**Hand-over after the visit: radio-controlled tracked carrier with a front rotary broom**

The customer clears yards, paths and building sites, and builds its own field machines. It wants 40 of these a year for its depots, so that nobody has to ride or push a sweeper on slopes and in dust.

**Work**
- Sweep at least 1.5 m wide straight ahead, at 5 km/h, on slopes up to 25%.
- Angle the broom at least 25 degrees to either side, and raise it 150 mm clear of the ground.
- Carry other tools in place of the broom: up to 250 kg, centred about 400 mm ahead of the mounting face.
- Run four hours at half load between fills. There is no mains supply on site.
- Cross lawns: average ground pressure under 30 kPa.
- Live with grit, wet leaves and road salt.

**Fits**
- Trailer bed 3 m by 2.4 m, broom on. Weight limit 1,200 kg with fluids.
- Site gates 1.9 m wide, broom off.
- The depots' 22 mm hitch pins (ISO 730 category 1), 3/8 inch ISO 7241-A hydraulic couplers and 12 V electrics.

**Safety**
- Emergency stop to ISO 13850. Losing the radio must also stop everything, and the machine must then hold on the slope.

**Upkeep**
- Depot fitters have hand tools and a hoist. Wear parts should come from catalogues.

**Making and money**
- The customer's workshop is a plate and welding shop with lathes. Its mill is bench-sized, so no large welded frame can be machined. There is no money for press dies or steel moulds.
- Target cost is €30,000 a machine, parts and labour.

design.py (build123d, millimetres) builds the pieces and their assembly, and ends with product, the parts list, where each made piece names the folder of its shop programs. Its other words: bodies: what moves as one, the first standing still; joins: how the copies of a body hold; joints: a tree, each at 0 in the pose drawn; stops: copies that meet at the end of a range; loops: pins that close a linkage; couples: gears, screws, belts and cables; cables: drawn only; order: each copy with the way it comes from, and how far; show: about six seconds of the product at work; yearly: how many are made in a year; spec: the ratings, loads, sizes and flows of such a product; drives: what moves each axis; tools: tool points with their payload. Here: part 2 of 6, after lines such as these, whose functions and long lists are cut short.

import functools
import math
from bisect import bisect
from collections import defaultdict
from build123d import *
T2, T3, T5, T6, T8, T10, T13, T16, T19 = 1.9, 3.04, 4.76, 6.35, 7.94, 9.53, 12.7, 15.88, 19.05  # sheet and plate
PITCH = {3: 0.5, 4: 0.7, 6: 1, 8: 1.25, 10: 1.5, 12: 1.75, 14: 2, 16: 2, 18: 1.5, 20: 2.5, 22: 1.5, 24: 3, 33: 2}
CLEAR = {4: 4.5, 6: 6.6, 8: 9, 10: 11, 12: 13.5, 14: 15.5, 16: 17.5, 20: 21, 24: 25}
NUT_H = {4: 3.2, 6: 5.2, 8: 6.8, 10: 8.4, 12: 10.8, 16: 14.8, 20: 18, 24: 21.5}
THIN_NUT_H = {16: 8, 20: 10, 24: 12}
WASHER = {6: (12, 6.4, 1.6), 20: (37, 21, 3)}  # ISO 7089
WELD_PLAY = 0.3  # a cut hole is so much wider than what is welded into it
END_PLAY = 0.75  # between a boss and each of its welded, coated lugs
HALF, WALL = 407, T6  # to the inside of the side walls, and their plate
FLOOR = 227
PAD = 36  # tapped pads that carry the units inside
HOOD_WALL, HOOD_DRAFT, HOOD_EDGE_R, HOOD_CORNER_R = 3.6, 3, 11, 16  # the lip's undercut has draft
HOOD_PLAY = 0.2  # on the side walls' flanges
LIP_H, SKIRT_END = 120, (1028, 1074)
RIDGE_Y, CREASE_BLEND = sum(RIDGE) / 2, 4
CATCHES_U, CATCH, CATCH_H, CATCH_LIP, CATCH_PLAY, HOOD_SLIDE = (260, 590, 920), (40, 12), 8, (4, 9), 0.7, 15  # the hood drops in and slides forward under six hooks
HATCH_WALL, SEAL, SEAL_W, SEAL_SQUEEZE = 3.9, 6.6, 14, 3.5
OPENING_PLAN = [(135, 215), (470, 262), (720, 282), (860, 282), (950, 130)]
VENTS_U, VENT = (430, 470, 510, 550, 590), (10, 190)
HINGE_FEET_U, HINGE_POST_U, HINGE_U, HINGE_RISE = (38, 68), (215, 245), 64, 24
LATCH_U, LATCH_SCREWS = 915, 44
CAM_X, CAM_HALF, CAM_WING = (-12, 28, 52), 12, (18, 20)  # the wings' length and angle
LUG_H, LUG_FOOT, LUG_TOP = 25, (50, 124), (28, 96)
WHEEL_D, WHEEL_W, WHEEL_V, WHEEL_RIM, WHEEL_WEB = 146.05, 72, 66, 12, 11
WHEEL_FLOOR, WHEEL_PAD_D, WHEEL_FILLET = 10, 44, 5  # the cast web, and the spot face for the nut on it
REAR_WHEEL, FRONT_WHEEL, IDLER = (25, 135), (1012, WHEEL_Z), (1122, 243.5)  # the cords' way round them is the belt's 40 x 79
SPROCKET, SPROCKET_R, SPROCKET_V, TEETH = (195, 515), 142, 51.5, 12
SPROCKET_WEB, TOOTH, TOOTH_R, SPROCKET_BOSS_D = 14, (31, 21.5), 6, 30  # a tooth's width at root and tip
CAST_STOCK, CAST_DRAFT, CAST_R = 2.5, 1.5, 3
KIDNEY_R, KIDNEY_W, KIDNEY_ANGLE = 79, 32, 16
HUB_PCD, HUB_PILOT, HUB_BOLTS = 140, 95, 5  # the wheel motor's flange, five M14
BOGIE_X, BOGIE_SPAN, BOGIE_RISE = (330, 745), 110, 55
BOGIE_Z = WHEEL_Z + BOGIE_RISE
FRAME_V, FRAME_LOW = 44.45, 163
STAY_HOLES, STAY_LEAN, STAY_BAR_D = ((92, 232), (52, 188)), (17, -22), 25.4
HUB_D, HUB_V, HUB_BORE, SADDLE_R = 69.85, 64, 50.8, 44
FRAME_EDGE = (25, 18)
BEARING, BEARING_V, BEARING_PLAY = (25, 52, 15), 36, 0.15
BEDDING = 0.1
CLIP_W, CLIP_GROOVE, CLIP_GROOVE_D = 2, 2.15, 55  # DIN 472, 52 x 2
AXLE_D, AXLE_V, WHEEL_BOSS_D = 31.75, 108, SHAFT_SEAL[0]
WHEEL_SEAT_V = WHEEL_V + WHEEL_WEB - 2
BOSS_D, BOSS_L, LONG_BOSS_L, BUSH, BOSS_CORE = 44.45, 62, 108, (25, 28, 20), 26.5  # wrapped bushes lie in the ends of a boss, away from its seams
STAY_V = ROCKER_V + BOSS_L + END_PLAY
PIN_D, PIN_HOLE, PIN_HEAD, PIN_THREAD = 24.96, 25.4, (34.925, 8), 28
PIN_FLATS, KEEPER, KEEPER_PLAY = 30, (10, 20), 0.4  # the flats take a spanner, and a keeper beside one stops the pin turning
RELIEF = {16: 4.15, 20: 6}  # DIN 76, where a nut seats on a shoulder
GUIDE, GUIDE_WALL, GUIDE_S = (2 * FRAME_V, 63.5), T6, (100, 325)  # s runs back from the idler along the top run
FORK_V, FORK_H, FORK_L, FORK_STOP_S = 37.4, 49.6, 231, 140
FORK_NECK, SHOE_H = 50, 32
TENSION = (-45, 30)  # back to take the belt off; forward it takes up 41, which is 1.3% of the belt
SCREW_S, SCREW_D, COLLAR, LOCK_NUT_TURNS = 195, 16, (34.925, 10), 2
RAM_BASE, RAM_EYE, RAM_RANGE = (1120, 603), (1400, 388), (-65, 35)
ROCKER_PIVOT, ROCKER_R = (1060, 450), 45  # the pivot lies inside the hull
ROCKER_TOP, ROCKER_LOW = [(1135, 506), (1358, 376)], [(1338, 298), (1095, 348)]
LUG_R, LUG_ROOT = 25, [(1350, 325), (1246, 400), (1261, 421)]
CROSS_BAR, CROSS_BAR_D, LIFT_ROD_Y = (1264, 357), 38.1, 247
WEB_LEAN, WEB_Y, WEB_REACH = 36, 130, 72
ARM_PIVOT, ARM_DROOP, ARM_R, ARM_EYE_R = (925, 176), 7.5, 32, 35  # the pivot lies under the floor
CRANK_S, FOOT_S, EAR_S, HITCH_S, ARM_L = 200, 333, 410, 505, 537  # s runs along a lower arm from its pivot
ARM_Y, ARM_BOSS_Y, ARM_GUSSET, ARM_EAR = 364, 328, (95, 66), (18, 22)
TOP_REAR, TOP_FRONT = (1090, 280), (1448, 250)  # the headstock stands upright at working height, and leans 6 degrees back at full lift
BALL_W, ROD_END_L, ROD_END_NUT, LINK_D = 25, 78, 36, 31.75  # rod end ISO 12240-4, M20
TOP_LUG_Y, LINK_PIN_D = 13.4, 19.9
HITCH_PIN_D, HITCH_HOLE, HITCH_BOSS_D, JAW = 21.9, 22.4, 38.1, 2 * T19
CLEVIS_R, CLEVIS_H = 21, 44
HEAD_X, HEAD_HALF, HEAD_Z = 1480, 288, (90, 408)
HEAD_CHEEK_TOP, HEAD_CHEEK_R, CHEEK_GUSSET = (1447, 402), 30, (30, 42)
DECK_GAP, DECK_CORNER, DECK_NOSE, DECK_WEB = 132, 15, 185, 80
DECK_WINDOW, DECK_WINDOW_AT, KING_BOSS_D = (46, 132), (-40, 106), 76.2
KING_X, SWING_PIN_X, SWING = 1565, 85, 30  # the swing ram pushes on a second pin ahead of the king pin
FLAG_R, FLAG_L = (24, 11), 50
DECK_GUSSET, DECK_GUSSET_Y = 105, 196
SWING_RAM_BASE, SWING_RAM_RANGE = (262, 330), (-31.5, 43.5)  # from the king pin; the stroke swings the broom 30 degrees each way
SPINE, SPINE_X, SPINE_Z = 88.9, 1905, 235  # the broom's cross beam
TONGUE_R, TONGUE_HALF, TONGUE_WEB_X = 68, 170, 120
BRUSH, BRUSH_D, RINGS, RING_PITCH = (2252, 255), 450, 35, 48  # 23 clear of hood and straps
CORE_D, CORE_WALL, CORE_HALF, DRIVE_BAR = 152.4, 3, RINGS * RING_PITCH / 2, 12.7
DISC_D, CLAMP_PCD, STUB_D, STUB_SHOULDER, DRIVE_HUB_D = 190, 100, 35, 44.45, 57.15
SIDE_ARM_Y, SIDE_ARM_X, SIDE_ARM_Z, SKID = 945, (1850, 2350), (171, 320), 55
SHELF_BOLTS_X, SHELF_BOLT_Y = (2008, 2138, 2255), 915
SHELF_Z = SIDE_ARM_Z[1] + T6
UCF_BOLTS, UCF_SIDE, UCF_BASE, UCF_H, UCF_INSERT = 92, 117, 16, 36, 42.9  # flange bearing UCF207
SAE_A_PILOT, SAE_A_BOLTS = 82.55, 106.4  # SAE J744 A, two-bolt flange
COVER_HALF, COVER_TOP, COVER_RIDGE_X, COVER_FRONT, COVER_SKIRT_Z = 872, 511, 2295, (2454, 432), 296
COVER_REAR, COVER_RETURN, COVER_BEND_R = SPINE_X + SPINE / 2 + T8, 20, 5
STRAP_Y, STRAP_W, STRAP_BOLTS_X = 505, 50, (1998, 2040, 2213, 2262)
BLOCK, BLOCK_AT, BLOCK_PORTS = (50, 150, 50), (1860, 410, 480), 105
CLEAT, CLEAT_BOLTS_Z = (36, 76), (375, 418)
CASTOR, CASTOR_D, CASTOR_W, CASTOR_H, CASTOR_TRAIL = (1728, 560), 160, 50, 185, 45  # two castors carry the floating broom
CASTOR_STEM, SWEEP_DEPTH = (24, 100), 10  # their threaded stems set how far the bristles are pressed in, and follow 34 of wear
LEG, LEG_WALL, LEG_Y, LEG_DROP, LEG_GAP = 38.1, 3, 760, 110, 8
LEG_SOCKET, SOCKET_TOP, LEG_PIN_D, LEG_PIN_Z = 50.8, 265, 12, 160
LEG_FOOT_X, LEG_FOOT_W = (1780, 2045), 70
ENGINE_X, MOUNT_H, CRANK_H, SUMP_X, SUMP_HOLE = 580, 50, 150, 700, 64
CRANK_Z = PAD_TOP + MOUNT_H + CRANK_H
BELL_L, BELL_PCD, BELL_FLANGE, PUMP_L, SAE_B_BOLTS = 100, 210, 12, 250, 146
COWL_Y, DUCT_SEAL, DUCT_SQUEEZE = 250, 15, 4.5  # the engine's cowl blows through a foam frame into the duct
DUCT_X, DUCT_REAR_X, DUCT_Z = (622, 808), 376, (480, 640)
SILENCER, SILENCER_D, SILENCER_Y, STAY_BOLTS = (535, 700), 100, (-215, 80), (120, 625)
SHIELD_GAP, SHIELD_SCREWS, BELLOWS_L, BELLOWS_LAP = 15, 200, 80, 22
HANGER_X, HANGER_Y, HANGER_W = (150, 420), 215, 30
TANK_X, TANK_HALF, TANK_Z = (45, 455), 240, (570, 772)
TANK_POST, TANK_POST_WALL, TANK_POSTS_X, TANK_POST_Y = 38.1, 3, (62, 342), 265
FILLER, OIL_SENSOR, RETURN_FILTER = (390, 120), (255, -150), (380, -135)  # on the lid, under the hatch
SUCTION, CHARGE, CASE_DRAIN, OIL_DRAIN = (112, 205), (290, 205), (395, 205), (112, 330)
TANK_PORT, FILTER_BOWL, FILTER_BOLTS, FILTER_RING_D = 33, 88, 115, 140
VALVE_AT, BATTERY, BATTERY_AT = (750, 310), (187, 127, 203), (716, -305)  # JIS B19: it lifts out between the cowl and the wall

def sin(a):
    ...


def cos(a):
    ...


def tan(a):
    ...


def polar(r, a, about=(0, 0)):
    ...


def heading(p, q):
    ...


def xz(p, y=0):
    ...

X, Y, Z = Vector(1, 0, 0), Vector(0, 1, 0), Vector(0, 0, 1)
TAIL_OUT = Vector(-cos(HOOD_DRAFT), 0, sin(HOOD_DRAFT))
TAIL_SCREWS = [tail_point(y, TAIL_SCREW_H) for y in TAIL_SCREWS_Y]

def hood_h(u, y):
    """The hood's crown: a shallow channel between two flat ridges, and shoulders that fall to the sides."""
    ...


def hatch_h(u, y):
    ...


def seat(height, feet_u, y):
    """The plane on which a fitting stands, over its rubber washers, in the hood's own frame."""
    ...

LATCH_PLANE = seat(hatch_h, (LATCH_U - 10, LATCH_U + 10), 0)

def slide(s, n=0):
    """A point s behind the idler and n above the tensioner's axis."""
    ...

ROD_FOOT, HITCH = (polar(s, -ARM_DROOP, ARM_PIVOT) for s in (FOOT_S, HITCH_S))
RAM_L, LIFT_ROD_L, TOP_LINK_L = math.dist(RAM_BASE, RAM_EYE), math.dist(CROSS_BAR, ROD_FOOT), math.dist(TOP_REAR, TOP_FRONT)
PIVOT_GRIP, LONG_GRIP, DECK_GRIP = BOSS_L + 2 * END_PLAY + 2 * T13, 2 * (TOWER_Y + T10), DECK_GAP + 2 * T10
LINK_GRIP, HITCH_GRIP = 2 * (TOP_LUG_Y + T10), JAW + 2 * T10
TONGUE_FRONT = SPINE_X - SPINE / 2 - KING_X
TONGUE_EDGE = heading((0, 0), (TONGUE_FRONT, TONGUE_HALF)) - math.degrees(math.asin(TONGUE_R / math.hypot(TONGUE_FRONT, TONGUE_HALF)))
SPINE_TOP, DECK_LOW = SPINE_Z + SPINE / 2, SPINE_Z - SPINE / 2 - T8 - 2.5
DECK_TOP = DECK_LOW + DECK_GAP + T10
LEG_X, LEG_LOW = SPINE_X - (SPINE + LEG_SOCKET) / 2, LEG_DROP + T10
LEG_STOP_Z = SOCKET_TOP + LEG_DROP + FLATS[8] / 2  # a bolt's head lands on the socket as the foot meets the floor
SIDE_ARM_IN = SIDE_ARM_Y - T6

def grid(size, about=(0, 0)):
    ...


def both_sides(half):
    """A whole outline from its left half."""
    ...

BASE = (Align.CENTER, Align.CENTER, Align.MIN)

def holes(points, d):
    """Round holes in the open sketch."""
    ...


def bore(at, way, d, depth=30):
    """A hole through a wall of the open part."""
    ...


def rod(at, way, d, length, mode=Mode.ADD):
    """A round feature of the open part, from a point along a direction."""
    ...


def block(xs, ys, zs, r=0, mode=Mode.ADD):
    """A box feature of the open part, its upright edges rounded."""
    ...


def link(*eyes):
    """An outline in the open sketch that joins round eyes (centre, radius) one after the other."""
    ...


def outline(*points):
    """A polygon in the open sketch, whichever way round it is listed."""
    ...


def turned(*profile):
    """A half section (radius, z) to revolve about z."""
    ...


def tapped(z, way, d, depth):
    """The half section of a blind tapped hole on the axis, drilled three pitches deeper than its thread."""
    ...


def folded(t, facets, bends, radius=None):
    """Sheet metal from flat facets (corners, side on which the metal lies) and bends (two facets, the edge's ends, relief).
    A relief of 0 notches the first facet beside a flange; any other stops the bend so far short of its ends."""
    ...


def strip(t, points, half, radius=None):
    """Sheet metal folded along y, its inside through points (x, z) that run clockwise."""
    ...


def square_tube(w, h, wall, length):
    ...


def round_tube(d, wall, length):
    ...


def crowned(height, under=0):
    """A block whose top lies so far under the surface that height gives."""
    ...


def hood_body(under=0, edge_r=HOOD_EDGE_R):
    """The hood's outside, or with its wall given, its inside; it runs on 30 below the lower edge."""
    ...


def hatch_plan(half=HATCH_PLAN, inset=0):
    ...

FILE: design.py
def foot_holes(plane, span, across=False):
    """The screws of a fitting on its seat: where each enters, and which way is up."""
    return [(plane.from_local_coords((0, s, 0) if across else (s, 0, 0)), plane.z_dir) for s in (-span / 2, span / 2)]


HINGE_SPAN = HINGE_FEET_U[1] - HINGE_FEET_U[0]
HOOD_HOLES = [(at + TAIL_OUT * T2, TAIL_OUT, 7) for at in TAIL_SCREWS] + [
    (*spot, 7) for y in (-RIDGE_Y, RIDGE_Y) for spot in foot_holes(seat(hood_h, HINGE_FEET_U, y), HINGE_SPAN)]
HATCH_HOLES = [(*spot, 7) for y in (-RIDGE_Y, RIDGE_Y) for spot in foot_holes(seat(hatch_h, HINGE_POST_U, y), HINGE_SPAN)] + [
    (*spot, 7) for spot in foot_holes(LATCH_PLANE, LATCH_SCREWS, True)] + [(LATCH_PLANE.origin, LATCH_PLANE.z_dir, 20)]


def make_hood():
    with BuildPart() as part:
        add(hood_body())
        add(hood_body(HOOD_WALL), mode=Mode.SUBTRACT)
        with BuildSketch(Plane.XZ):
            outline((-60, -60), (1400, -60), (1400, LIP_H), (SKIRT_END[1], LIP_H), (SKIRT_END[0], 0), (-60, 0))
        extrude(amount=450, both=True, mode=Mode.SUBTRACT)
        extrude(hatch_plan(OPENING_PLAN), amount=300, mode=Mode.SUBTRACT)
        for at, way, d in HOOD_HOLES:
            bore(at, way, d)
    return part.part


def make_hood_catch():
    """Solvent-welded inside the hood's flank. It stands in a notch of the side wall's flange, and its lip goes behind the hook"""
    (long, high), (lip, rise) = CATCH, CATCH_LIP
    with BuildPart() as part:
        with BuildSketch(Plane.XY.offset(CATCH_PLAY)):
            Rectangle(long, high + rise, align=(Align.CENTER, Align.MIN))
        extrude(amount=lip)
        chamfer(part.edges().filter_by(Axis.Y).group_by(Axis.Z)[0], 2)
        with BuildSketch(Plane.XY.offset(CATCH_PLAY + lip)) as neck:
            Rectangle(long, high, align=(Align.CENTER, Align.MIN))
            chamfer(neck.vertices().group_by(Axis.Y)[-1], 3)
        extrude(amount=-(lip + CATCH_PLAY + WALL + HOOD_PLAY - 0.05))
    return part.part


def make_hatch():
    with BuildPart() as part:
        extrude(hatch_plan(), amount=300)
        add(crowned(hatch_h), mode=Mode.INTERSECT)
        add(crowned(hatch_h, HATCH_WALL), mode=Mode.SUBTRACT)
        with BuildSketch():
            with Locations(*[(u, 0) for u in VENTS_U]):
                SlotOverall(VENT[1], VENT[0], rotation=90)
        extrude(amount=300, mode=Mode.SUBTRACT)
        for at, way, d in HATCH_HOLES:
            bore(at, way, d)
    return part.part


def make_latch_cam():
    """Keyed to the latch's square spindle; its two wings ride under the hood and draw the hatch onto its seal"""
    (rear, root, tip), half, (wing, drop) = CAM_X, CAM_HALF, CAM_WING
    facets, bends = [([Vector(x, y) for x, y in both_sides([(rear, half), (tip, half)])], Z)], []
    for side in (-1, 1):
        a, b, down = Vector(root, side * half), Vector(tip, side * half), Vector(0, side * cos(drop), -sin(drop)) * wing
        bends.append((0, len(facets), a, b, 0))
        facets.append(([a, b, b + down, a + down], Vector(0, side * sin(drop), cos(drop))))
    with BuildPart() as part:
        add(folded(T3, facets, bends))
        Box(9.3, 9.3, 3 * T3, mode=Mode.SUBTRACT)
    return part.part


# ================================================================ track units
def stay_holes(k):
    return [polar(r, 90 - STAY_LEAN[k], (BOGIE_X[k], BOGIE_Z)) for r in STAY_HOLES[k]]


def make_frame_plate():
    (front, rear), (beside, behind) = GUIDE_S, FRAME_EDGE
    with BuildPart() as part:
        with BuildSketch():
            outline(polar(SADDLE_R, -45, REAR_WHEEL), (REAR_WHEEL[0] + 100, FRAME_LOW), (FRONT_WHEEL[0] - 90, FRAME_LOW), polar(SADDLE_R, 225, FRONT_WHEEL), FRONT_WHEEL,
                    polar(SADDLE_R, 25, FRONT_WHEEL), slide(front + 5, -45), slide(front + 5, beside), slide(rear + 40, beside), slide(rear + 40, behind), slide(745, behind),
                    (85, 222), polar(SADDLE_R, 125, REAR_WHEEL), REAR_WHEEL)
            with Locations(*[(x, BOGIE_Z) for x in BOGIE_X]):
                Circle(32)
            with BuildSketch(mode=Mode.SUBTRACT) as windows:
                outline((436, 385), (550, 355), (530, 312), (432, 330))
                outline((441, 235), (540, 235), (535, 210), (440, 205))
                outline((675, 301), (774, 294), (767, 262), (673, 253))
                outline(slide(rear + 9, 50), slide(rear + 75, 50), slide(rear + 75, -38), slide(rear + 9, -38))  # the notch for a 24 mm spanner
                fillet(windows.vertices(), 6)
            holes([REAR_WHEEL, FRONT_WHEEL], HUB_D + WELD_PLAY)
            holes([(x, BOGIE_Z) for x in BOGIE_X], PIN_HOLE)
            holes(stay_holes(0) + stay_holes(1), STAY_BAR_D + WELD_PLAY)
            holes([slide(FORK_STOP_S)], CLEAR[12])
        extrude(amount=T8)
    return part.part


def stay(near, far):
    """Carries the outer end of a bogie's pin."""
    with BuildPart() as part:
        with BuildSketch():
            link(((0, 0), 26), ((0, far), 19))
            holes([(0, 0)], 20.4)
            holes([(0, near), (0, far)], CLEAR[10])
        extrude(amount=T10)
    return part.part


def make_rear_stay():
    return stay(*STAY_HOLES[0])


def make_front_stay():
    return stay(*STAY_HOLES[1])


def make_stay_bar():
    r = STAY_BAR_D / 2
    with BuildPart() as part:
        revolve(turned((0, -STAY_V), (r - 1, -STAY_V), (r, 1 - STAY_V), (r, STAY_V - 1), (r - 1, STAY_V), (0, STAY_V)), Axis.Z)
        for way in (-1, 1):
            revolve(tapped(way * STAY_V, -way, 10, 20), Axis.Z, mode=Mode.SUBTRACT)
    return part.part


def mirrored_profile(*half):
    """A half section that is alike on both sides of z = 0, from its upper part listed from the inside round to the outside."""
    return turned(*half, *[(r, -z) for r, z in half[::-1]])


def make_wheel_hub():
    """One bore takes both bearings and both seals; a DIN 472 circlip stands outboard of each bearing"""
    r, mouth, seat_r, clip = HUB_D / 2, BEARING[1] / 2 + 1, (BEARING[1] + BEDDING) / 2, BEARING_V + BEARING[2] + BEARING_PLAY
    with BuildPart() as part:
        revolve(mirrored_profile((seat_r, clip), (CLIP_GROOVE_D / 2, clip), (CLIP_GROOVE_D / 2, clip + CLIP_GROOVE), (seat_r, clip + CLIP_GROOVE),
                                 (seat_r, HUB_V - 1), (mouth, HUB_V), (r - 1, HUB_V), (r, HUB_V - 1)), Axis.Z)
    return part.part


def make_axle():
    """Turns with both wheels; k5 seats for the 6205 bearings, slip seats for the wheels, M20 ends"""
    seat_r, slip_r, ring_end = BEARING[0] / 2 + 0.004, BEARING[0] / 2 - 0.02, BEARING_V + BEARING[2]
    with BuildPart() as part:
        revolve(mirrored_profile((0, AXLE_V), (8.5, AXLE_V), (10, AXLE_V - 1.5), (10, WHEEL_SEAT_V), (slip_r - 0.5, WHEEL_SEAT_V), (slip_r, WHEEL_SEAT_V - 0.5),
                                 (slip_r, ring_end), (seat_r, ring_end - 0.5), (seat_r, BEARING_V), (AXLE_D / 2, BEARING_V)), Axis.Z)
    return part.part


WHEEL_FOOT, WHEEL_DISH = BEARING_V + BEARING[2] - WHEEL_V, WHEEL_D / 2 - WHEEL_RIM


def wheel_casting():
    """A cup with a solid boss, parted at its back; the dish stays as cast."""
    r, boss, pad, slope = WHEEL_D / 2 + CAST_STOCK, WHEEL_BOSS_D / 2 + CAST_STOCK, WHEEL_PAD_D / 2 - 2, tan(CAST_DRAFT)
    low, high = WHEEL_FOOT - CAST_STOCK, WHEEL_W + CAST_STOCK
    dish = lambda z: (WHEEL_DISH - (WHEEL_W - z) * slope, z)
    with BuildPart() as part:
        with BuildSketch(Plane.XZ) as half:
            root = (boss - WHEEL_FOOT * slope, -CAST_STOCK)
            outline((0, low), (boss, low), root, (r + (high + CAST_STOCK) * slope, -CAST_STOCK), (r, high), dish(high), dish(WHEEL_FLOOR),
                    (pad + 1, WHEEL_FLOOR), (pad - CAST_STOCK, WHEEL_WEB + CAST_STOCK), (0, WHEEL_WEB + CAST_STOCK))
            for corner, radius in ((root, CAST_R), (dish(WHEEL_FLOOR), WHEEL_FILLET)):
                fillet(half.vertices().sort_by_distance((*corner, 0))[0], radius)
        revolve(axis=Axis.Z)
    return part.part


def wheel_section():
    """What the lathe leaves of it, as a half section."""
    r, seat_r, boss = WHEEL_D / 2, BEARING[0] / 2, WHEEL_BOSS_D / 2
    return [(seat_r + 0.5, WHEEL_FOOT), (boss - 0.5, WHEEL_FOOT), (boss, WHEEL_FOOT + 0.5), (boss, 0), (r - 4, 0), (r, 4), (r, WHEEL_W - 2), (r - 2, WHEEL_W),
            (WHEEL_DISH + 1.5, WHEEL_W), (WHEEL_DISH - 1, WHEEL_W - 2.5), (WHEEL_PAD_D / 2, WHEEL_WEB), (seat_r, WHEEL_WEB), (seat_r, WHEEL_FOOT + 0.5)]


def make_wheel():
    """Its chamfered inner edge guides the belt's lugs; the axle's nut clamps its boss, on which the seal runs, against the bearing's inner ring."""
    with BuildPart() as part:
        add(wheel_casting())
        revolve(turned(*wheel_section()), Axis.Z, mode=Mode.INTERSECT)
    return part.part


BOGIE_HUBS = [(-BOGIE_SPAN, -BOGIE_RISE), (BOGIE_SPAN, -BOGIE_RISE)]


def make_bogie_plate():
    """One of two that join a pair of wheel hubs behind the wheels"""
    with BuildPart() as part:
        with BuildSketch():
            link((BOGIE_HUBS[0], SADDLE_R), ((0, 0), 34), (BOGIE_HUBS[1], SADDLE_R))
            with Locations((0, -BOGIE_RISE - SADDLE_R)):
                Rectangle(2 * (BOGIE_SPAN + SADDLE_R), SADDLE_R, mode=Mode.SUBTRACT)
            holes(BOGIE_HUBS, HUB_D + WELD_PLAY)
            holes([(0, 0)], BOSS_D + WELD_PLAY)
        extrude(amount=T8)
    return part.part


def sleeve(d, bore_d, length, edge=1):
    r, mouth, b = d / 2, bore_d / 2 + edge, bore_d / 2
    with BuildPart() as part:
        revolve(turned((mouth, 0), (r - edge, 0), (r, edge), (r, length - edge), (r - edge, length), (mouth, length), (b, length - edge), (b, edge)), Axis.Z)
    return part.part


def bushed_boss(d, length, ends):
    """A drilled boss with an H7 seat for a bush in each of the ends named, 0 for the lower and 1 for the upper."""
    r, deep = BUSH[1] / 2, BUSH[2] + 1
    with BuildPart() as part:
        add(sleeve(d, BOSS_CORE, length))
        for end in ends:
            z, way = end * length, 1 - 2 * end
            revolve(turned((0, z), (r + 1, z), (r, z + way), (r, z + way * deep), (0, z + way * (deep + r))), Axis.Z, mode=Mode.SUBTRACT)
    return part.part


def make_pivot_boss():
    """Its inner end is welded into a bogie plate, on a mandrel with its fellow; the bush's seat lies 33 from that seam."""
    return bushed_boss(BOSS_D, BOSS_L, [1])


def make_bogie_pin():
    r, end = PIN_D / 2, STAY_V + T10 + WASHER[20][2] + PIN_THREAD
    with BuildPart() as part:
        revolve(mirrored_profile((0, end), (8.5, end), (10, end - 1.5), (10, STAY_V), (r - 0.5, STAY_V), (r, STAY_V - 0.5)), Axis.Z)
    return part.part


def make_tension_guide():
    """Spaces the frame plates and guides the idler's fork"""
    with BuildPart() as part:
        add(square_tube(*GUIDE, GUIDE_WALL, GUIDE_S[1] - GUIDE_S[0]))
        bore(Vector(0, 0, FORK_STOP_S - GUIDE_S[0]), X, CLEAR[12], 100)
    return part.part


def make_tension_bulkhead():
    """Closes the guide and takes the screw's thrust"""
    with BuildPart() as part:
        with BuildSketch():
            RectangleRounded(GUIDE[0] - 6, GUIDE[1] - 6, 9)
            holes([(0, 0)], 20.4)
        extrude(amount=T13)
    return part.part


def stop_slot(width):
    """The slot for the tensioner's stop bolt, in the open sketch."""
    with Locations((-FORK_STOP_S - sum(TENSION) / 2, 0)):
        SlotOverall(TENSION[1] - TENSION[0] + width - 0.6, width, mode=Mode.SUBTRACT)


def make_fork_plate():
    """Saddles the idler's hub and slides in the guide; the ends of its slot stop it on a bolt"""
    with BuildPart() as part:
        with BuildSketch():
            outline(*both_sides([(-FORK_L, FORK_H / 2), (-FORK_NECK, FORK_H / 2), polar(SADDLE_R - 2, 125)]))
            holes([(0, 0)], HUB_D + WELD_PLAY)
            stop_slot(12.6)
        extrude(amount=T10)
    return part.part


def make_fork_shoe():
    """Welded outside a fork plate; it runs on the guide's side wall from the mouth inward, and keeps the idler square"""
    with BuildPart() as part:
        with BuildSketch():
            with Locations((-(FORK_L + FORK_NECK) / 2, 0)):
                RectangleRounded(FORK_L - FORK_NECK - 10, SHOE_H, 4)
            stop_slot(15)
        extrude(amount=T6)
    return part.part


FORK_OUT = FORK_V - T6  # the plates stay clear of the guide's rounded corners


def make_tension_nut():
    """Welded across the rear ends of the fork plates; its ends run on the guide's side walls"""
    with BuildPart() as part:
        with BuildSketch():
            RectangleRounded(2 * FORK_V, FORK_H, GUIDE_WALL + 1)
            holes([(0, 0)], SCREW_D)
        extrude(amount=T19)
    return part.part


SCREW_L, SCREW_NECK = GUIDE_S[1] - SCREW_S, T13 - 5
JAM_NUTS_AT = T13 + NUT_H[SCREW_D] + LOCK_NUT_TURNS * PITCH[SCREW_D]
SCREW_TAIL = JAM_NUTS_AT + 2 * THIN_NUT_H[SCREW_D] + 4


def relief(thread, z):
    """The groove between a shoulder at z and the thread above it."""
    root = thread / 2 - 0.7 * PITCH[thread]
    return [(root, z), (root, z + RELIEF[thread]), (thread / 2, z + RELIEF[thread])]


def make_tension_screw():
    """M16. A nut clamps its collar to the bulkhead and so locks it; two jammed thin nuts on the tail take the spanner"""
    r, thick, shank = COLLAR[0] / 2, COLLAR[1], SCREW_D / 2
    with BuildPart() as part:
        revolve(turned((0, -SCREW_L), (shank - 1.3, -SCREW_L), (shank, 1.3 - SCREW_L), (shank, -thick), (r - 1, -thick), (r, 1 - thick), (r, -1), (r - 1, 0), (9.95, 0),
                       (9.95, SCREW_NECK), *relief(SCREW_D, SCREW_NECK), (shank, SCREW_TAIL - 1.3), (shank - 1.3, SCREW_TAIL), (0, SCREW_TAIL)), Axis.Z)
    return part.part


HUB_HOLES = [polar(HUB_PCD / 2, 360 * k / HUB_BOLTS) for k in range(HUB_BOLTS)]


def sprocket_casting():
    """A web with a ring of long teeth and five bolt bosses on one side; it is parted at the other, and all its walls have draft."""
    ring_r, high = SPROCKET_R - LUG_H - 2, SPROCKET_V + 2 * CAST_STOCK
    parting, web = Plane.XY.offset(-CAST_STOCK), SPROCKET_WEB + CAST_STOCK
    with BuildPart() as part:
        with BuildSketch(parting):
            Circle(ring_r)
        extrude(amount=web, taper=CAST_DRAFT)
        with BuildSketch(parting):
            with BuildSketch(mode=Mode.PRIVATE) as tooth:
                outline(*both_sides([(ring_r - 12, TOOTH[0] / 2), (SPROCKET_R, TOOTH[1] / 2)]))
                fillet(tooth.vertices(), TOOTH_R)
            with PolarLocations(0, TEETH, 180 / TEETH):
                add(tooth.sketch)
            with Locations(*HUB_HOLES):
                Circle(SPROCKET_BOSS_D / 2)
        extrude(amount=high, taper=CAST_DRAFT)
        with BuildSketch(parting):
            Circle(HUB_PILOT / 2 - CAST_STOCK)
            for k in range(HUB_BOLTS):
                SlotArc(CenterArc((0, 0), KIDNEY_R, 360 * (k + 0.5) / HUB_BOLTS - KIDNEY_ANGLE / 2, KIDNEY_ANGLE, mode=Mode.PRIVATE), KIDNEY_W)
        extrude(amount=web, taper=-CAST_DRAFT, mode=Mode.SUBTRACT)
        rising = [edge for face in part.faces() if face.bounding_box().max.Z > SPROCKET_WEB + 1 for edge in face.edges()]
        fillet([edge for edge in part.faces().filter_by(Plane.XY).group_by(Axis.Z)[1].edges() if edge in rising], CAST_R)
    return part.part


def make_sprocket_disc():
    """Half a sprocket. Two are bolted face to face, so that each rounded tooth bears on a drive lug's whole width; the belt rides on their tips."""
    with BuildPart() as part:
        add(sprocket_casting())
        split(bisect_by=Plane.XY, keep=Keep.TOP)
        split(bisect_by=Plane.XY.offset(SPROCKET_V), keep=Keep.BOTTOM)
        revolve(turned((0, 0), (HUB_PILOT / 2 + 1.05, 0), (HUB_PILOT / 2 + 0.05, 1), (HUB_PILOT / 2 + 0.05, SPROCKET_V), (0, SPROCKET_V)), Axis.Z, mode=Mode.SUBTRACT)
        for spot in HUB_HOLES:
            rod((*spot, 0), Z, CLEAR[14], SPROCKET_V, Mode.SUBTRACT)
    return part.part


# ================================================================ lift
def headed_pin(grip, d=PIN_D, thread=20):
    """A pivot pin whose nut seats on its shoulder, so that the lugs aren't drawn together."""
    r, (head, high), body, tail = d / 2, PIN_HEAD, grip + 0.3, thread / 2
    with BuildPart() as part:
        revolve(turned((0, -high), (head / 2 - 1, -high), (head / 2, 1 - high), (head / 2, 0), (r, 0), (r, body - 0.5), (r - 0.5, body), *relief(thread, body),
                       (tail, body + PIN_THREAD - 1.5), (tail - 1.5, body + PIN_THREAD), (0, body + PIN_THREAD)), Axis.Z)
        for s in (-1, 1):
            block(sorted((s * PIN_FLATS / 2, s * head)), (-head, head), (-high, 0), mode=Mode.SUBTRACT)
    return part.part


def make_pin_keeper():
    """Welded on a lug beside a pin's flat"""
    with BuildPart() as part:
        with BuildSketch():
            with Locations((KEEPER[0] / 2, 0)):
                RectangleRounded(*KEEPER, 1.5)
        extrude(amount=T6)
    return part.part


def make_pivot_pin():
    return headed_pin(PIVOT_GRIP)


def make_long_pin():
    return headed_pin(LONG_GRIP)


def make_long_boss():
    """Welded through the rocker's plate at its middle, 23 from both bushes' seats"""
    return bushed_boss(BOSS_D, LONG_BOSS_L, [0, 1])


def make_lift_plate():
    """The rocker's broad arm, under the ram and in its plane."""
    with BuildPart() as part:
        with BuildSketch():
            outline(polar(ROCKER_R, 98, ROCKER_PIVOT), *ROCKER_TOP, *ROCKER_LOW, polar(ROCKER_R, 224, ROCKER_PIVOT))
            with Locations(ROCKER_PIVOT):
                Circle(ROCKER_R)
            holes([ROCKER_PIVOT], BOSS_D + WELD_PLAY)
            holes([CROSS_BAR], CROSS_BAR_D + WELD_PLAY)
        extrude(amount=T19)
    return part.part


def make_rocker_lug():
    """Two of them, lapped on the plate's tip, fork the ram's eye; their throat lets the barrel come home."""
    throat = ROCKER_TOP[1]
    with BuildPart() as part:
        with BuildSketch() as sketch:
            outline(*LUG_ROOT, throat, polar(LUG_R, 142, RAM_EYE), polar(LUG_R, -56, RAM_EYE))
            fillet(sketch.vertices().sort_by_distance((*throat, 0))[0], 4)
            with Locations(RAM_EYE):
                Circle(LUG_R)
            holes([RAM_EYE], HITCH_HOLE)
        extrude(amount=T19)
    return part.part


BAR_HALF = LIFT_ROD_Y - BALL_W / 2


def make_cross_bar():
    """42CrMo4, since the ram's full pull bends its ends to 250 MPa; a rod end is clamped on each M20 stub."""
    r, end = CROSS_BAR_D / 2, BAR_HALF + BALL_W + PIN_THREAD
    with BuildPart() as part:
        revolve(mirrored_profile((0, end), (8.5, end), (10, end - 1.5), (10, BAR_HALF), (13, BAR_HALF), (13, BAR_HALF - 3), (r - 1, BAR_HALF - 3), (r, BAR_HALF - 4)), Axis.Z)
    return part.part


def make_rocker_web():
    """Stands on the rocker's plate and runs out along the cross bar."""
    wide, long = WEB_REACH - CROSS_BAR_D / 2, WEB_Y - T19 / 2
    with BuildPart() as part:
        with BuildSketch():
            outline((0, 0), (wide, 0), (wide, 6), (1, long), (0, long))
        extrude(amount=T19)
    return part.part


def make_lift_rod():
    """Takes a rod end at the top, and is welded to its clevis at the foot."""
    r, length = LINK_D / 2, LIFT_ROD_L - ROD_END_NUT - THIN_NUT_H[20] - CLEVIS_H - T10
    with BuildPart() as part:
        revolve(turned((0, 0), (r - 1, 0), (r, 1), (r, length - 1), (r - 1, length), (0, length)), Axis.Z)
        revolve(tapped(length, -1, 20, 40), Axis.Z, mode=Mode.SUBTRACT)
    return part.part


def make_clevis_bridge():
    with BuildPart() as part:
        with BuildSketch():
            RectangleRounded(2 * CLEVIS_R, HITCH_GRIP, 2)
        extrude(amount=T10)
    return part.part


def make_clevis_cheek():
    """Two of them straddle a lower arm."""
    with BuildPart() as part:
        with BuildSketch():
            Rectangle(2 * CLEVIS_R, CLEVIS_H, align=(Align.CENTER, Align.MIN))
            Circle(CLEVIS_R)
            holes([(0, 0)], HITCH_HOLE)
        extrude(amount=T10)
    return part.part


def make_link_pin():
    """For both ends of the top link, and the swing ram's base."""
    return headed_pin(LINK_GRIP, LINK_PIN_D, 16)


def make_top_link():
    """Keeps the headstock upright. A rod end screws into each end, and half a turn of one alters the lean by 0.5 degrees"""
    r, half = LINK_D / 2, TOP_LINK_L / 2 - ROD_END_NUT - 10
    with BuildPart() as part:
        revolve(mirrored_profile((0, half), (r - 1, half), (r, half - 1)), Axis.Z)
        for way in (-1, 1):
            revolve(tapped(way * half, -way, 20, 40), Axis.Z, mode=Mode.SUBTRACT)
    return part.part


def make_arm_root():
    """The rear length of a cranked lower arm, from its pivot to the crank."""
    with BuildPart() as part:
        with BuildSketch():
            Rectangle(CRANK_S - T19, 2 * ARM_R, align=(Align.MIN, Align.CENTER))
            Circle(ARM_EYE_R)
            holes([(0, 0)], BOSS_D + WELD_PLAY)
        extrude(amount=T19)
    return part.part


def make_arm_crank():
    """Steps a lower arm inward, from beside the hull's chin to under the lift rod."""
    with BuildPart() as part:
        with BuildSketch():
            Rectangle(ARM_Y + T19 - (LIFT_ROD_Y - T19 / 2), 2 * ARM_R)
        extrude(amount=T19)
    return part.part


def make_lower_arm():
    """The front length: a deep flat bar whose square end lies between the headstock's cheeks."""
    with BuildPart() as part:
        with BuildSketch() as sketch:
            Rectangle(ARM_L - CRANK_S, 2 * ARM_R, align=(Align.MIN, Align.CENTER))
            fillet(sketch.vertices().group_by(Axis.X)[-1], 3)
            holes([(s - CRANK_S, 0) for s in (FOOT_S, HITCH_S)], HITCH_BOSS_D + WELD_PLAY)
        extrude(amount=T19)
    return part.part


def make_arm_boss():
    """Runs greased on its pin, with play enough for what the welds draw"""
    return sleeve(BOSS_D, PIN_HOLE, BOSS_L)


def gusset(long, wide, t, land=5):
    with BuildPart() as part:
        with BuildSketch():
            outline((0, 0), (long, 0), (long, land), (land, wide), (0, wide))
        extrude(amount=t)
    return part.part


def make_arm_gusset():
    return gusset(*ARM_GUSSET, T10)


def make_arm_ear():
    """An eye for a check chain, level with the top of a lower arm."""
    r, hole = ARM_EAR
    with BuildPart() as part:
        with BuildSketch():
            Rectangle(r, 2 * r, align=(Align.MIN, Align.CENTER))
            with Locations((r, 0)):
                Circle(r)
            holes([(r, 0)], hole)
        extrude(amount=T8)
    return part.part


# ================================================================ headstock
def make_head_plate():
    with BuildPart() as part:
        with BuildSketch():
            RectangleRounded(2 * HEAD_HALF, HEAD_Z[1] - HEAD_Z[0], 4)
        extrude(amount=T10)
    return part.part


def make_head_cheek():
    """Two of them fork each lower arm, and taper to the top of the head plate."""
    with BuildPart() as part:
        with BuildSketch():
            outline((HEAD_X, HEAD_Z[0] + 6), (HEAD_X, HEAD_CHEEK_TOP[1]), HEAD_CHEEK_TOP, polar(HEAD_CHEEK_R, 170, HITCH), polar(HEAD_CHEEK_R, -72, HITCH))
            with Locations(HITCH):
                Circle(HEAD_CHEEK_R)
            holes([HITCH], HITCH_HOLE)
        extrude(amount=T10)
    return part.part


def make_cheek_gusset():
    return gusset(*CHEEK_GUSSET, T6, 3)


def make_hitch_boss():
    """Welded through a lower arm; it fills the jaw of the clevis or of the headstock, and is greased."""
    return sleeve(HITCH_BOSS_D, HITCH_HOLE + 0.1, JAW - 2 * END_PLAY)


def make_deck_pin():
    return headed_pin(DECK_GRIP)


def make_head_lug():
    """Two of them fork the top link"""
    with BuildPart() as part:
        with BuildSketch():
            outline((HEAD_X, TOP_FRONT[1] - 42), (HEAD_X, TOP_FRONT[1] + 26), polar(26, 90, TOP_FRONT), polar(26, -110, TOP_FRONT))
            with Locations(TOP_FRONT):
                Circle(26)
            holes([TOP_FRONT], LINK_PIN_D + 0.5)
        extrude(amount=T10)
    return part.part


DECK_REAR = HEAD_X + T10 - KING_X


def make_swing_deck():
    with BuildPart() as part:
        with BuildSketch() as sketch:
            outline(*both_sides([(DECK_REAR, HEAD_HALF), (DECK_CORNER, HEAD_HALF), (DECK_NOSE, HEAD_HALF - DECK_NOSE + DECK_CORNER)]))
            fillet(sketch.vertices().group_by(Axis.X)[-1], 60)
            fillet(sketch.vertices().group_by(Axis.X)[1], 20)
            with Locations(*both_sides([DECK_WINDOW_AT])):
                RectangleRounded(*DECK_WINDOW, 8, mode=Mode.SUBTRACT)
            holes([(0, 0), (SWING_PIN_X, 0)], PIN_HOLE)
            holes([(0, FLAG_L), (SWING_PIN_X, -FLAG_L)], 8)
        extrude(amount=T10)
    return part.part


def make_deck_gusset():
    return gusset(DECK_GUSSET, HEAD_CHEEK_TOP[1] - DECK_TOP, T8)


def make_pin_flag():
    """Lies round the head of a deck pin; one bolt holds it, and so stops the pin turning."""
    with BuildPart() as part:
        with BuildSketch():
            link(((0, 0), FLAG_R[0]), ((FLAG_L, 0), FLAG_R[1]))
            with BuildSketch(mode=Mode.SUBTRACT):
                Circle(PIN_HEAD[0] / 2 + KEEPER_PLAY)
                Rectangle(PIN_FLATS + 2 * KEEPER_PLAY, 2 * FLAG_R[0], mode=Mode.INTERSECT)
            holes([(FLAG_L, 0)], CLEAR[8])
        extrude(amount=T6)
    return part.part


def make_deck_web():
    """Joins the two decks at their ends."""
    with BuildPart() as part:
        with BuildSketch():
            Rectangle(DECK_WEB, DECK_GAP, align=Align.MIN)
        extrude(amount=T10)
    return part.part


def make_king_boss():
    """Welded through both tongue plates; its wall of 24 keeps their seams away from the bushes' seats"""
    return bushed_boss(KING_BOSS_D, DECK_GAP - 2 * END_PLAY, [0, 1])


# ================================================================ broom
def make_tongue_plate():
    with BuildPart() as part:
        with BuildSketch():
            outline(*both_sides([polar(TONGUE_R, TONGUE_EDGE + 90), (TONGUE_FRONT, TONGUE_HALF), (TONGUE_FRONT + SPINE - 16, TONGUE_HALF)]))
            Circle(TONGUE_R)
            holes([(0, 0)], KING_BOSS_D + WELD_PLAY)
            SlotArc(CenterArc((0, 0), SWING_PIN_X, -SWING - 3, 2 * SWING + 6, mode=Mode.PRIVATE), PIN_D + 3, mode=Mode.SUBTRACT)
        extrude(amount=T8)
    return part.part


def make_tongue_web():
    """Stands between the tongue plates, ahead of the swing ram's eye, and carries the broom's weight in shear"""
    with BuildPart() as part:
        with BuildSketch():
            outline((TONGUE_WEB_X, -SPINE / 2), (TONGUE_FRONT, -SPINE / 2), (TONGUE_FRONT, SPINE / 2), (TONGUE_WEB_X, SPINE / 2))
        extrude(amount=T8)
    return part.part


def make_ram_lug():
    """Two of them fork the swing ram's base behind the beam"""
    reach = TONGUE_FRONT - SWING_RAM_BASE[0]
    with BuildPart() as part:
        with BuildSketch():
            outline(*both_sides([polar(24, 110), (reach, 40)]))
            Circle(24)
            holes([(0, 0)], LINK_PIN_D + 0.5)
        extrude(amount=T10)
    return part.part


def make_castor_bracket():
    """Reaches back from the top of the beam; two nuts clamp a castor's stem in it"""
    reach = SPINE_X + SPINE / 2 - 16 - CASTOR[0]
    with BuildPart() as part:
        with BuildSketch():
            outline(*both_sides([polar(30, 100), (reach - SPINE + 16, 52), (reach, 52)]))
            Circle(30)
            holes([(0, 0)], CLEAR[CASTOR_STEM[0]])
        extrude(amount=T13)
    return part.part


def make_leg_socket():
    """Welded behind the beam"""
    with BuildPart() as part:
        add(square_tube(LEG_SOCKET, LEG_SOCKET, T5, SOCKET_TOP - LEG_LOW - LEG_GAP))
        bore(Vector(0, 0, LEG_PIN_Z - LEG_LOW - LEG_GAP), Y, LEG_PIN_D + 0.5, 60)
    return part.part

def make_parking_leg():
    """Pinned up for work by its lower hole, and down for parking by its upper one"""
    with BuildPart() as part:
        add(square_tube(LEG, LEG, LEG_WALL, LEG_STOP_Z + 14 - LEG_LOW))
        for z, d in ((LEG_PIN_Z, LEG_PIN_D + 0.5), (LEG_PIN_Z + LEG_DROP, LEG_PIN_D + 0.5), (LEG_STOP_Z, CLEAR[8])):
            bore(Vector(0, 0, z - LEG_LOW), Y, d, 60)
    return part.part


def make_leg_foot():
    """Reaches forward under the beam and past the broom's centre of mass; the hole drains the leg"""
    with BuildPart() as part:
        with BuildSketch():
            with Locations((sum(LEG_FOOT_X) / 2 - LEG_X, 0)):
                RectangleRounded(LEG_FOOT_X[1] - LEG_FOOT_X[0], LEG_FOOT_W, 15)
            holes([(0, 0)], 12)
        extrude(amount=T10)
    return part.part


def make_broom_beam():
    """Joins both arms behind the hood; a hole underneath vents and drains it"""
    with BuildPart() as part:
        add(square_tube(SPINE, SPINE, T5, 2 * SIDE_ARM_IN))
        bore(Vector(0, SPINE / 2, 100), Y, 6, 20)
    return part.part


@functools.cache
def side_arm():
    """The left arm: a web with two lifting eyes, a skid folded outward and two ledges folded inward."""
    (x0, x1), (low, high), y = SIDE_ARM_X, SIDE_ARM_Z, SIDE_ARM_IN
    web = [xz(p, y) for p in ((x0, low - T6), (x1, low - T6), (x1, high), (x0, high))]
    facets = [(web, Y), ([Vector(x, w, low - T6) for x, w in ((x0, y), (x1, y), (x1, SIDE_ARM_Y + SKID), (x0, SIDE_ARM_Y + SKID))], Z)]
    bends = [(0, 1, web[0], web[1], 0)]
    for a, b in ((SHELF_BOLTS_X[0] - 48, SHELF_BOLTS_X[1] + 32), (SHELF_BOLTS_X[2] - 22, SHELF_BOLTS_X[2] + 22)):
        bends.append((0, len(facets), Vector(a, y, high), Vector(b, y, high), 0))
        facets.append(([Vector(x, w, high) for x, w in ((a, y), (b, y), (b, COVER_HALF + 10), (a, COVER_HALF + 10))], Z))
    with BuildPart() as part:
        add(folded(T6, facets, bends))
        with BuildSketch(Plane.XZ.offset(-SIDE_ARM_Y)):
            outline((x0, high), (x0 + 85, high), polar(24, 55, (x0 + 24, high + 20)), (x0, high + 20))
            outline((x1 - 66, high), (x1, high), (x1, high + 38), (x1 - 66, high + 38))
            for centre, r in (((x0 + 24, high + 20), 24), ((x1 - 33, high + 38), 33)):
                with Locations(centre):
                    Circle(r)
        extrude(amount=T6)
        bore(Vector(x0 + 24, y, high + 20), Y, 28)
        bore(Vector(x1 - 33, y, high + 38), Y, 40)
        for x in SHELF_BOLTS_X:
            bore(Vector(x, SHELF_BOLT_Y, high), Z, CLEAR[10])
    return part.part


MOTOR_EARS = [(BRUSH[0] + s * SAE_A_BOLTS / 2, BRUSH[1]) for s in (-1, 1)]


def make_left_arm():
    """Carries the brush motor on its SAE A pilot"""
    with BuildPart() as part:
        add(side_arm())
        bore(xz(BRUSH, SIDE_ARM_Y), Y, SAE_A_PILOT + 0.4)
        for spot in MOTOR_EARS:
            bore(xz(spot, SIDE_ARM_Y), Y, 11)
    return part.part


def make_right_arm():
    """The brush's stub shaft slides into its slot, behind the flange bearing."""
    with BuildPart() as part:
        add(side_arm())
        with BuildSketch(Plane.XZ.offset(-SIDE_ARM_Y - 1)):
            link((BRUSH, STUB_SHOULDER / 2 + 2), ((BRUSH[0] + 150, BRUSH[1]), STUB_SHOULDER / 2 + 2))
        extrude(amount=T6 + 2, mode=Mode.SUBTRACT)
        for spot in grid((UCF_BOLTS, UCF_BOLTS), BRUSH):
            bore(xz(spot, SIDE_ARM_Y), Y, CLEAR[12], 16)
        mirror(about=Plane.XZ, mode=Mode.REPLACE)
    return part.part


def make_arm_doubler():
    with BuildPart() as part:
        with BuildSketch():
            RectangleRounded(118, 100, 4)
        extrude(amount=T8)
    return part.part


def make_hood_strap():
    """Rises from the beam and carries the broom's hood"""
    with BuildPart() as part:
        add(strip(T8, [(COVER_REAR, SPINE_Z - 25), (COVER_REAR, COVER_TOP - T8), (COVER_RIDGE_X - 12, COVER_TOP - T8)], STRAP_W / 2))
        for x in STRAP_BOLTS_X:
            bore(Vector(x, 0, COVER_TOP), Z, 8)
    return part.part


COVER_LINE = [(COVER_REAR - T8, COVER_SKIRT_Z), (COVER_REAR - T8, COVER_TOP), (COVER_RIDGE_X, COVER_TOP), COVER_FRONT]
COVER_LINE.append(polar(COVER_RETURN, heading(*COVER_LINE[-2:]) - 90, COVER_FRONT))  # stiffens and blunts the front edge
COVER_RIDGE = xz(COVER_LINE[2])
CLEAT_BOLTS = [Vector(COVER_LINE[0][0] - T2, s * (COVER_HALF - CLEAT[0] / 2), z) for s in (-1, 1) for z in CLEAT_BOLTS_Z]


def make_broom_hood():
    """Its origin lies on the ridge, on the inside."""
    with BuildPart() as part:
        add(strip(T2, [(x - COVER_RIDGE.X, z - COVER_RIDGE.Z) for x, z in COVER_LINE], COVER_HALF, COVER_BEND_R))
        for x in STRAP_BOLTS_X:
            for y in (-STRAP_Y, STRAP_Y):
                bore(Vector(x, y, COVER_TOP) - COVER_RIDGE, Z, CLEAR[8], 10)
        for at in CLEAT_BOLTS:
            bore(at - COVER_RIDGE, X, CLEAR[8], 10)
    return part.part


def make_hood_cleat():
    """Welded inside an end of the hood; two bolts hold the rear skirt to it."""
    with BuildPart() as part:
        with BuildSketch():
            Rectangle(*CLEAT)
            holes([(0, z - sum(CLEAT_BOLTS_Z) / 2) for z in CLEAT_BOLTS_Z], CLEAR[8])
        extrude(amount=T5)
    return part.part


def make_hood_end():
    rear, high, (x, z) = COVER_LINE[0][0] - 6, COVER_TOP + 5, COVER_FRONT
    with BuildPart() as part:
        with BuildSketch() as sketch:
            outline((rear, SHELF_Z), (2340, SHELF_Z), (x + 3, z - 50), (x + 3, z + 4), (COVER_RIDGE_X + 1, high), (rear, high))
            fillet(sketch.vertices(), 3)
        extrude(amount=T3)
    return part.part


def make_hood_shelf():
    with BuildPart() as part:
        with BuildSketch():
            outline((COVER_LINE[0][0], COVER_HALF + T3), (2336, COVER_HALF + T3), (2336, SIDE_ARM_IN - 1.5), (COVER_LINE[0][0], SIDE_ARM_IN - 1.5))
            holes([(x, SHELF_BOLT_Y) for x in SHELF_BOLTS_X], CLEAR[10])
        extrude(amount=T5)
    return part.part


BLOCK_BOLTS = [(BLOCK_AT[1] + y, BLOCK_AT[2]) for y in (-25, 25)]


def make_block_stand():
    y, foot = BLOCK_AT[1], SPINE_TOP
    with BuildPart() as part:
        with BuildSketch() as sketch:
            outline((y - 70, foot), (y + 70, foot), (y + 70, BLOCK_AT[2] + 25), (y - 70, BLOCK_AT[2] + 25))
            fillet([v for v in sketch.vertices() if v.Y > foot + 1], 12)
            holes(BLOCK_BOLTS, CLEAR[8])
        extrude(amount=T8)
    return part.part


def make_brush_core():
    """Carries the bristle rings"""
    return round_tube(CORE_D, CORE_WALL, 2 * CORE_HALF)


def make_drive_bar():
    """Keys the bristle rings to the core"""
    with BuildPart() as part:
        Box(T6, DRIVE_BAR, 2 * CORE_HALF - 4, align=BASE)
    return part.part


def disc(d, centre_d, t, bolt_hole=0):
    with BuildPart() as part:
        with BuildSketch():
            Circle(d / 2)
            holes([(0, 0)], centre_d)
            if bolt_hole:
                holes([polar(CLAMP_PCD / 2, a) for a in (45, 135, 225, 315)], bolt_hole)
        extrude(amount=t)
    return part.part


def make_drive_disc():
    """Closes the core at the motor's end"""
    return disc(DISC_D, DRIVE_HUB_D + WELD_PLAY, T10)


def make_core_plug():
    """Closes the core at the bearing's end; tapped M10 for the clamp disc"""
    return disc(CORE_D - 2 * CORE_WALL - WELD_PLAY, STUB_SHOULDER + WELD_PLAY, T13, 10)


def make_clamp_disc():
    return disc(DISC_D, STUB_SHOULDER + 12, T6, CLEAR[10])


STUB_IN, STUB_END = CORE_HALF - T13 - 8, SIDE_ARM_Y + 1 + UCF_INSERT


def make_brush_stub():
    """Its end fits the 35 mm bore of the UCF207 insert"""
    r, big, shoulder, end = STUB_D / 2 - 0.01, STUB_SHOULDER / 2, SIDE_ARM_Y + 1 - STUB_IN, STUB_END - 0.5 - STUB_IN
    with BuildPart() as part:
        revolve(turned((0, 0), (big - 1, 0), (big, 1), (big, shoulder - 1), (big - 1, shoulder), (r, shoulder), (r, end - 1), (r - 1, end), (0, end)), Axis.Z)
        revolve(tapped(end, -1, 8, 18), Axis.Z, mode=Mode.SUBTRACT)
    return part.part


def make_stub_cap():
    return disc(50, CLEAR[8], T8)


DRIVE_HUB_L, KEYWAY = SIDE_ARM_IN - 6 - (CORE_HALF - 2), (8.1, 15.8)  # DIN 6885 key 8 x 7 on a 25 shaft, in a sliding keyway (D10)


def make_drive_hub():
    """Slides onto the motor's keyed shaft"""
    with BuildPart() as part:
        add(sleeve(DRIVE_HUB_D, 25, DRIVE_HUB_L))
        block((0, KEYWAY[1]), (-KEYWAY[0] / 2, KEYWAY[0] / 2), (0, DRIVE_HUB_L), mode=Mode.SUBTRACT)
    return part.part


def make_bearing_cover():
    corners = grid((UCF_BOLTS, UCF_BOLTS))
    with BuildPart() as part:
        with BuildSketch():
            for corner in corners:
                link(((0, 0), 44), (corner, 16))
            holes(corners, CLEAR[12])
            holes([(0, 0)], 54)
        extrude(amount=T3)
    return part.part


def make_cover_spacer():
    return sleeve(22.225, 13, UCF_H - UCF_BASE, 0.5)


# ================================================================ oil tank and small parts inside
TANK_L, TANK_H = TANK_X[1] - TANK_X[0], TANK_Z[1] - TANK_Z[0]
TANK_BOSS_D, TANK_BOSS_H = 47.625, 16


def make_tank_tub():
    """Bottom, front and back of the 37 litre oil tank."""
    with BuildPart() as part:
        add(strip(T3, [(TANK_L - T3, TANK_H - T3), (TANK_L - T3, T3), (T3, T3), (T3, TANK_H - T3)], TANK_HALF - T3))
        for x, y in (SUCTION, CHARGE, CASE_DRAIN):
            bore(Vector(x - TANK_X[0], y, 0), Z, TANK_PORT + 3)
    return part.part


def make_tank_end():
    with BuildPart() as part:
        with BuildSketch():
            outline((-4, 0), (TANK_L + 4, 0), (TANK_L + 4, TANK_H - T3), (-4, TANK_H - T3))
        extrude(amount=T3)
    return part.part


def make_tank_lid():
    with BuildPart() as part:
        with BuildSketch():
            with Locations((sum(TANK_X) / 2, 0)):
                RectangleRounded(TANK_L + 10, 2 * TANK_HALF + 10, 5)
            holes([FILLER, OIL_SENSOR], TANK_PORT + 3)
            holes([RETURN_FILTER], FILTER_BOWL + 6)
        extrude(amount=T3)
    return part.part


def make_tank_boss():
    """An M33 x 2 port, ISO 9974."""
    r, port_r, h = TANK_BOSS_D / 2, TANK_PORT / 2, TANK_BOSS_H
    with BuildPart() as part:
        revolve(turned((port_r, 0), (r - 1, 0), (r, 1), (r, h - 1), (r - 1, h), (port_r, h)), Axis.Z)
    return part.part


FILTER_HOLES = [(s * FILTER_BOLTS / 2, 0) for s in (-1, 1)]


def make_filter_ring():
    """Seats the return filter on the tank's lid; with the filter out, the tank is cleaned through it."""
    with BuildPart() as part:
        with BuildSketch():
            Circle(FILTER_RING_D / 2)
            holes([(0, 0)], FILTER_BOWL + 2)
            holes(FILTER_HOLES, 8)
        extrude(amount=T13)
    return part.part


def make_tank_rail():
    with BuildPart() as part:
        with BuildSketch():
            RectangleRounded(40, 2 * TANK_POST_Y + 36, 5)
            holes([(0, -TANK_POST_Y), (0, TANK_POST_Y)], CLEAR[8])
        extrude(amount=T6)
    return part.part


BATTERY_RODS, BATTERY_Z = BATTERY[1] + PAD + 1, FLOOR + T3


def make_battery_tray():
    half = BATTERY[0] / 2 + 0.3
    with BuildPart() as part:
        add(strip(T3, [(half, 16), (half, 0), (-half, 0), (-half, 16)], BATTERY[1] / 2 - 10))
    return part.part


def make_battery_clamp():
    with BuildPart() as part:
        with BuildSketch():
            RectangleRounded(30, BATTERY_RODS + 26, 5)
            holes([(0, -BATTERY_RODS / 2), (0, BATTERY_RODS / 2)], CLEAR[8])
        extrude(amount=T6)
    return part.part


DUCT_Y = COWL_Y + DUCT_SEAL - DUCT_SQUEEZE
DUCT_PLAN = [(DUCT_X[0], DUCT_Y), (DUCT_X[1], DUCT_Y), (DUCT_X[1], HALF), (DUCT_REAR_X, HALF)]
DUCT_BOLTS = [Vector(x, HALF - PAD / 2, DUCT_Z[1]) for x in (DUCT_REAR_X - PAD / 2 - 6, DUCT_X[1] + PAD / 2 + 4)]


def make_air_duct():
    """Floor and rear wall of the duct that widens from the engine's cowl to the slots in the left side."""
    a, b, c, d = [Vector(x, y, DUCT_Z[0]) for x, y in DUCT_PLAN]
    along, rise = (d - a).normalized(), Z * (DUCT_Z[1] - DUCT_Z[0])
    a, d, tip = a + along, d - along * 12, d + X * 12 / -along.X  # the floor's sharp corner is cut off square to the bend
    facets = [([a, b + X * T2, c + X * T2, tip, d], -Z), ([d, a, a + rise, d + rise], Z.cross(along))]
    with BuildPart() as part:
        add(folded(T2, facets, [(0, 1, d, a, 1)]))
    return part.part


def make_duct_end():
    with BuildPart() as part:
        block((DUCT_Y, HALF), DUCT_Z, (0, T2))
    return part.part


def make_duct_lid():
    """Welded on the duct, which hangs by its two ears."""
    rear, front = DUCT_BOLTS[0].X - PAD / 2, DUCT_BOLTS[1].X + PAD / 2
    with BuildPart() as part:
        with BuildSketch():
            outline((DUCT_X[0] - 12, DUCT_Y), (DUCT_X[1] + 6, DUCT_Y), (front, HALF - PAD), (front, HALF), (rear, HALF), (rear, HALF - PAD))
            holes([(at.X, at.Y) for at in DUCT_BOLTS], CLEAR[8])
        extrude(amount=T3)
    return part.part


BELL_BOLTS = [polar(BELL_PCD / 2, a) for a in (45, 135, 225, 315)]
STAY_X = ENGINE_X - BELL_FLANGE - T10
STAY_HOLES_UP = [(s * STAY_BOLTS[0] / 2, STAY_BOLTS[1] - CRANK_Z) for s in (-1, 1)]


def make_silencer_stay():
    """Stands on the bell housing's two upper bolts and carries the silencer, so that its neck bears no load."""
    foot = BELL_BOLTS[0][1] - 16
    with BuildPart() as part:
        with BuildSketch():
            outline(*[(y, z) for z, y in both_sides([(foot, 96), (foot + 50, 96), (STAY_HOLES_UP[0][1] + 14, 76)])])
            Circle(90, mode=Mode.SUBTRACT)
            holes(BELL_BOLTS[:2], CLEAR[10])
            holes(STAY_HOLES_UP, 8)
        extrude(amount=T10)
    return part.part


PIPE_START_Y, PIPE_END_X = SILENCER_Y[1] + BELLOWS_L, -85
SHIELD_TOP, SHIELD_Y = SILENCER_D / 2 + SHIELD_GAP, sum(SILENCER_Y) / 2
HANGER_BOLTS = [Vector(x, HANGER_Y, TANK_Z[1] + T13) for x in HANGER_X]
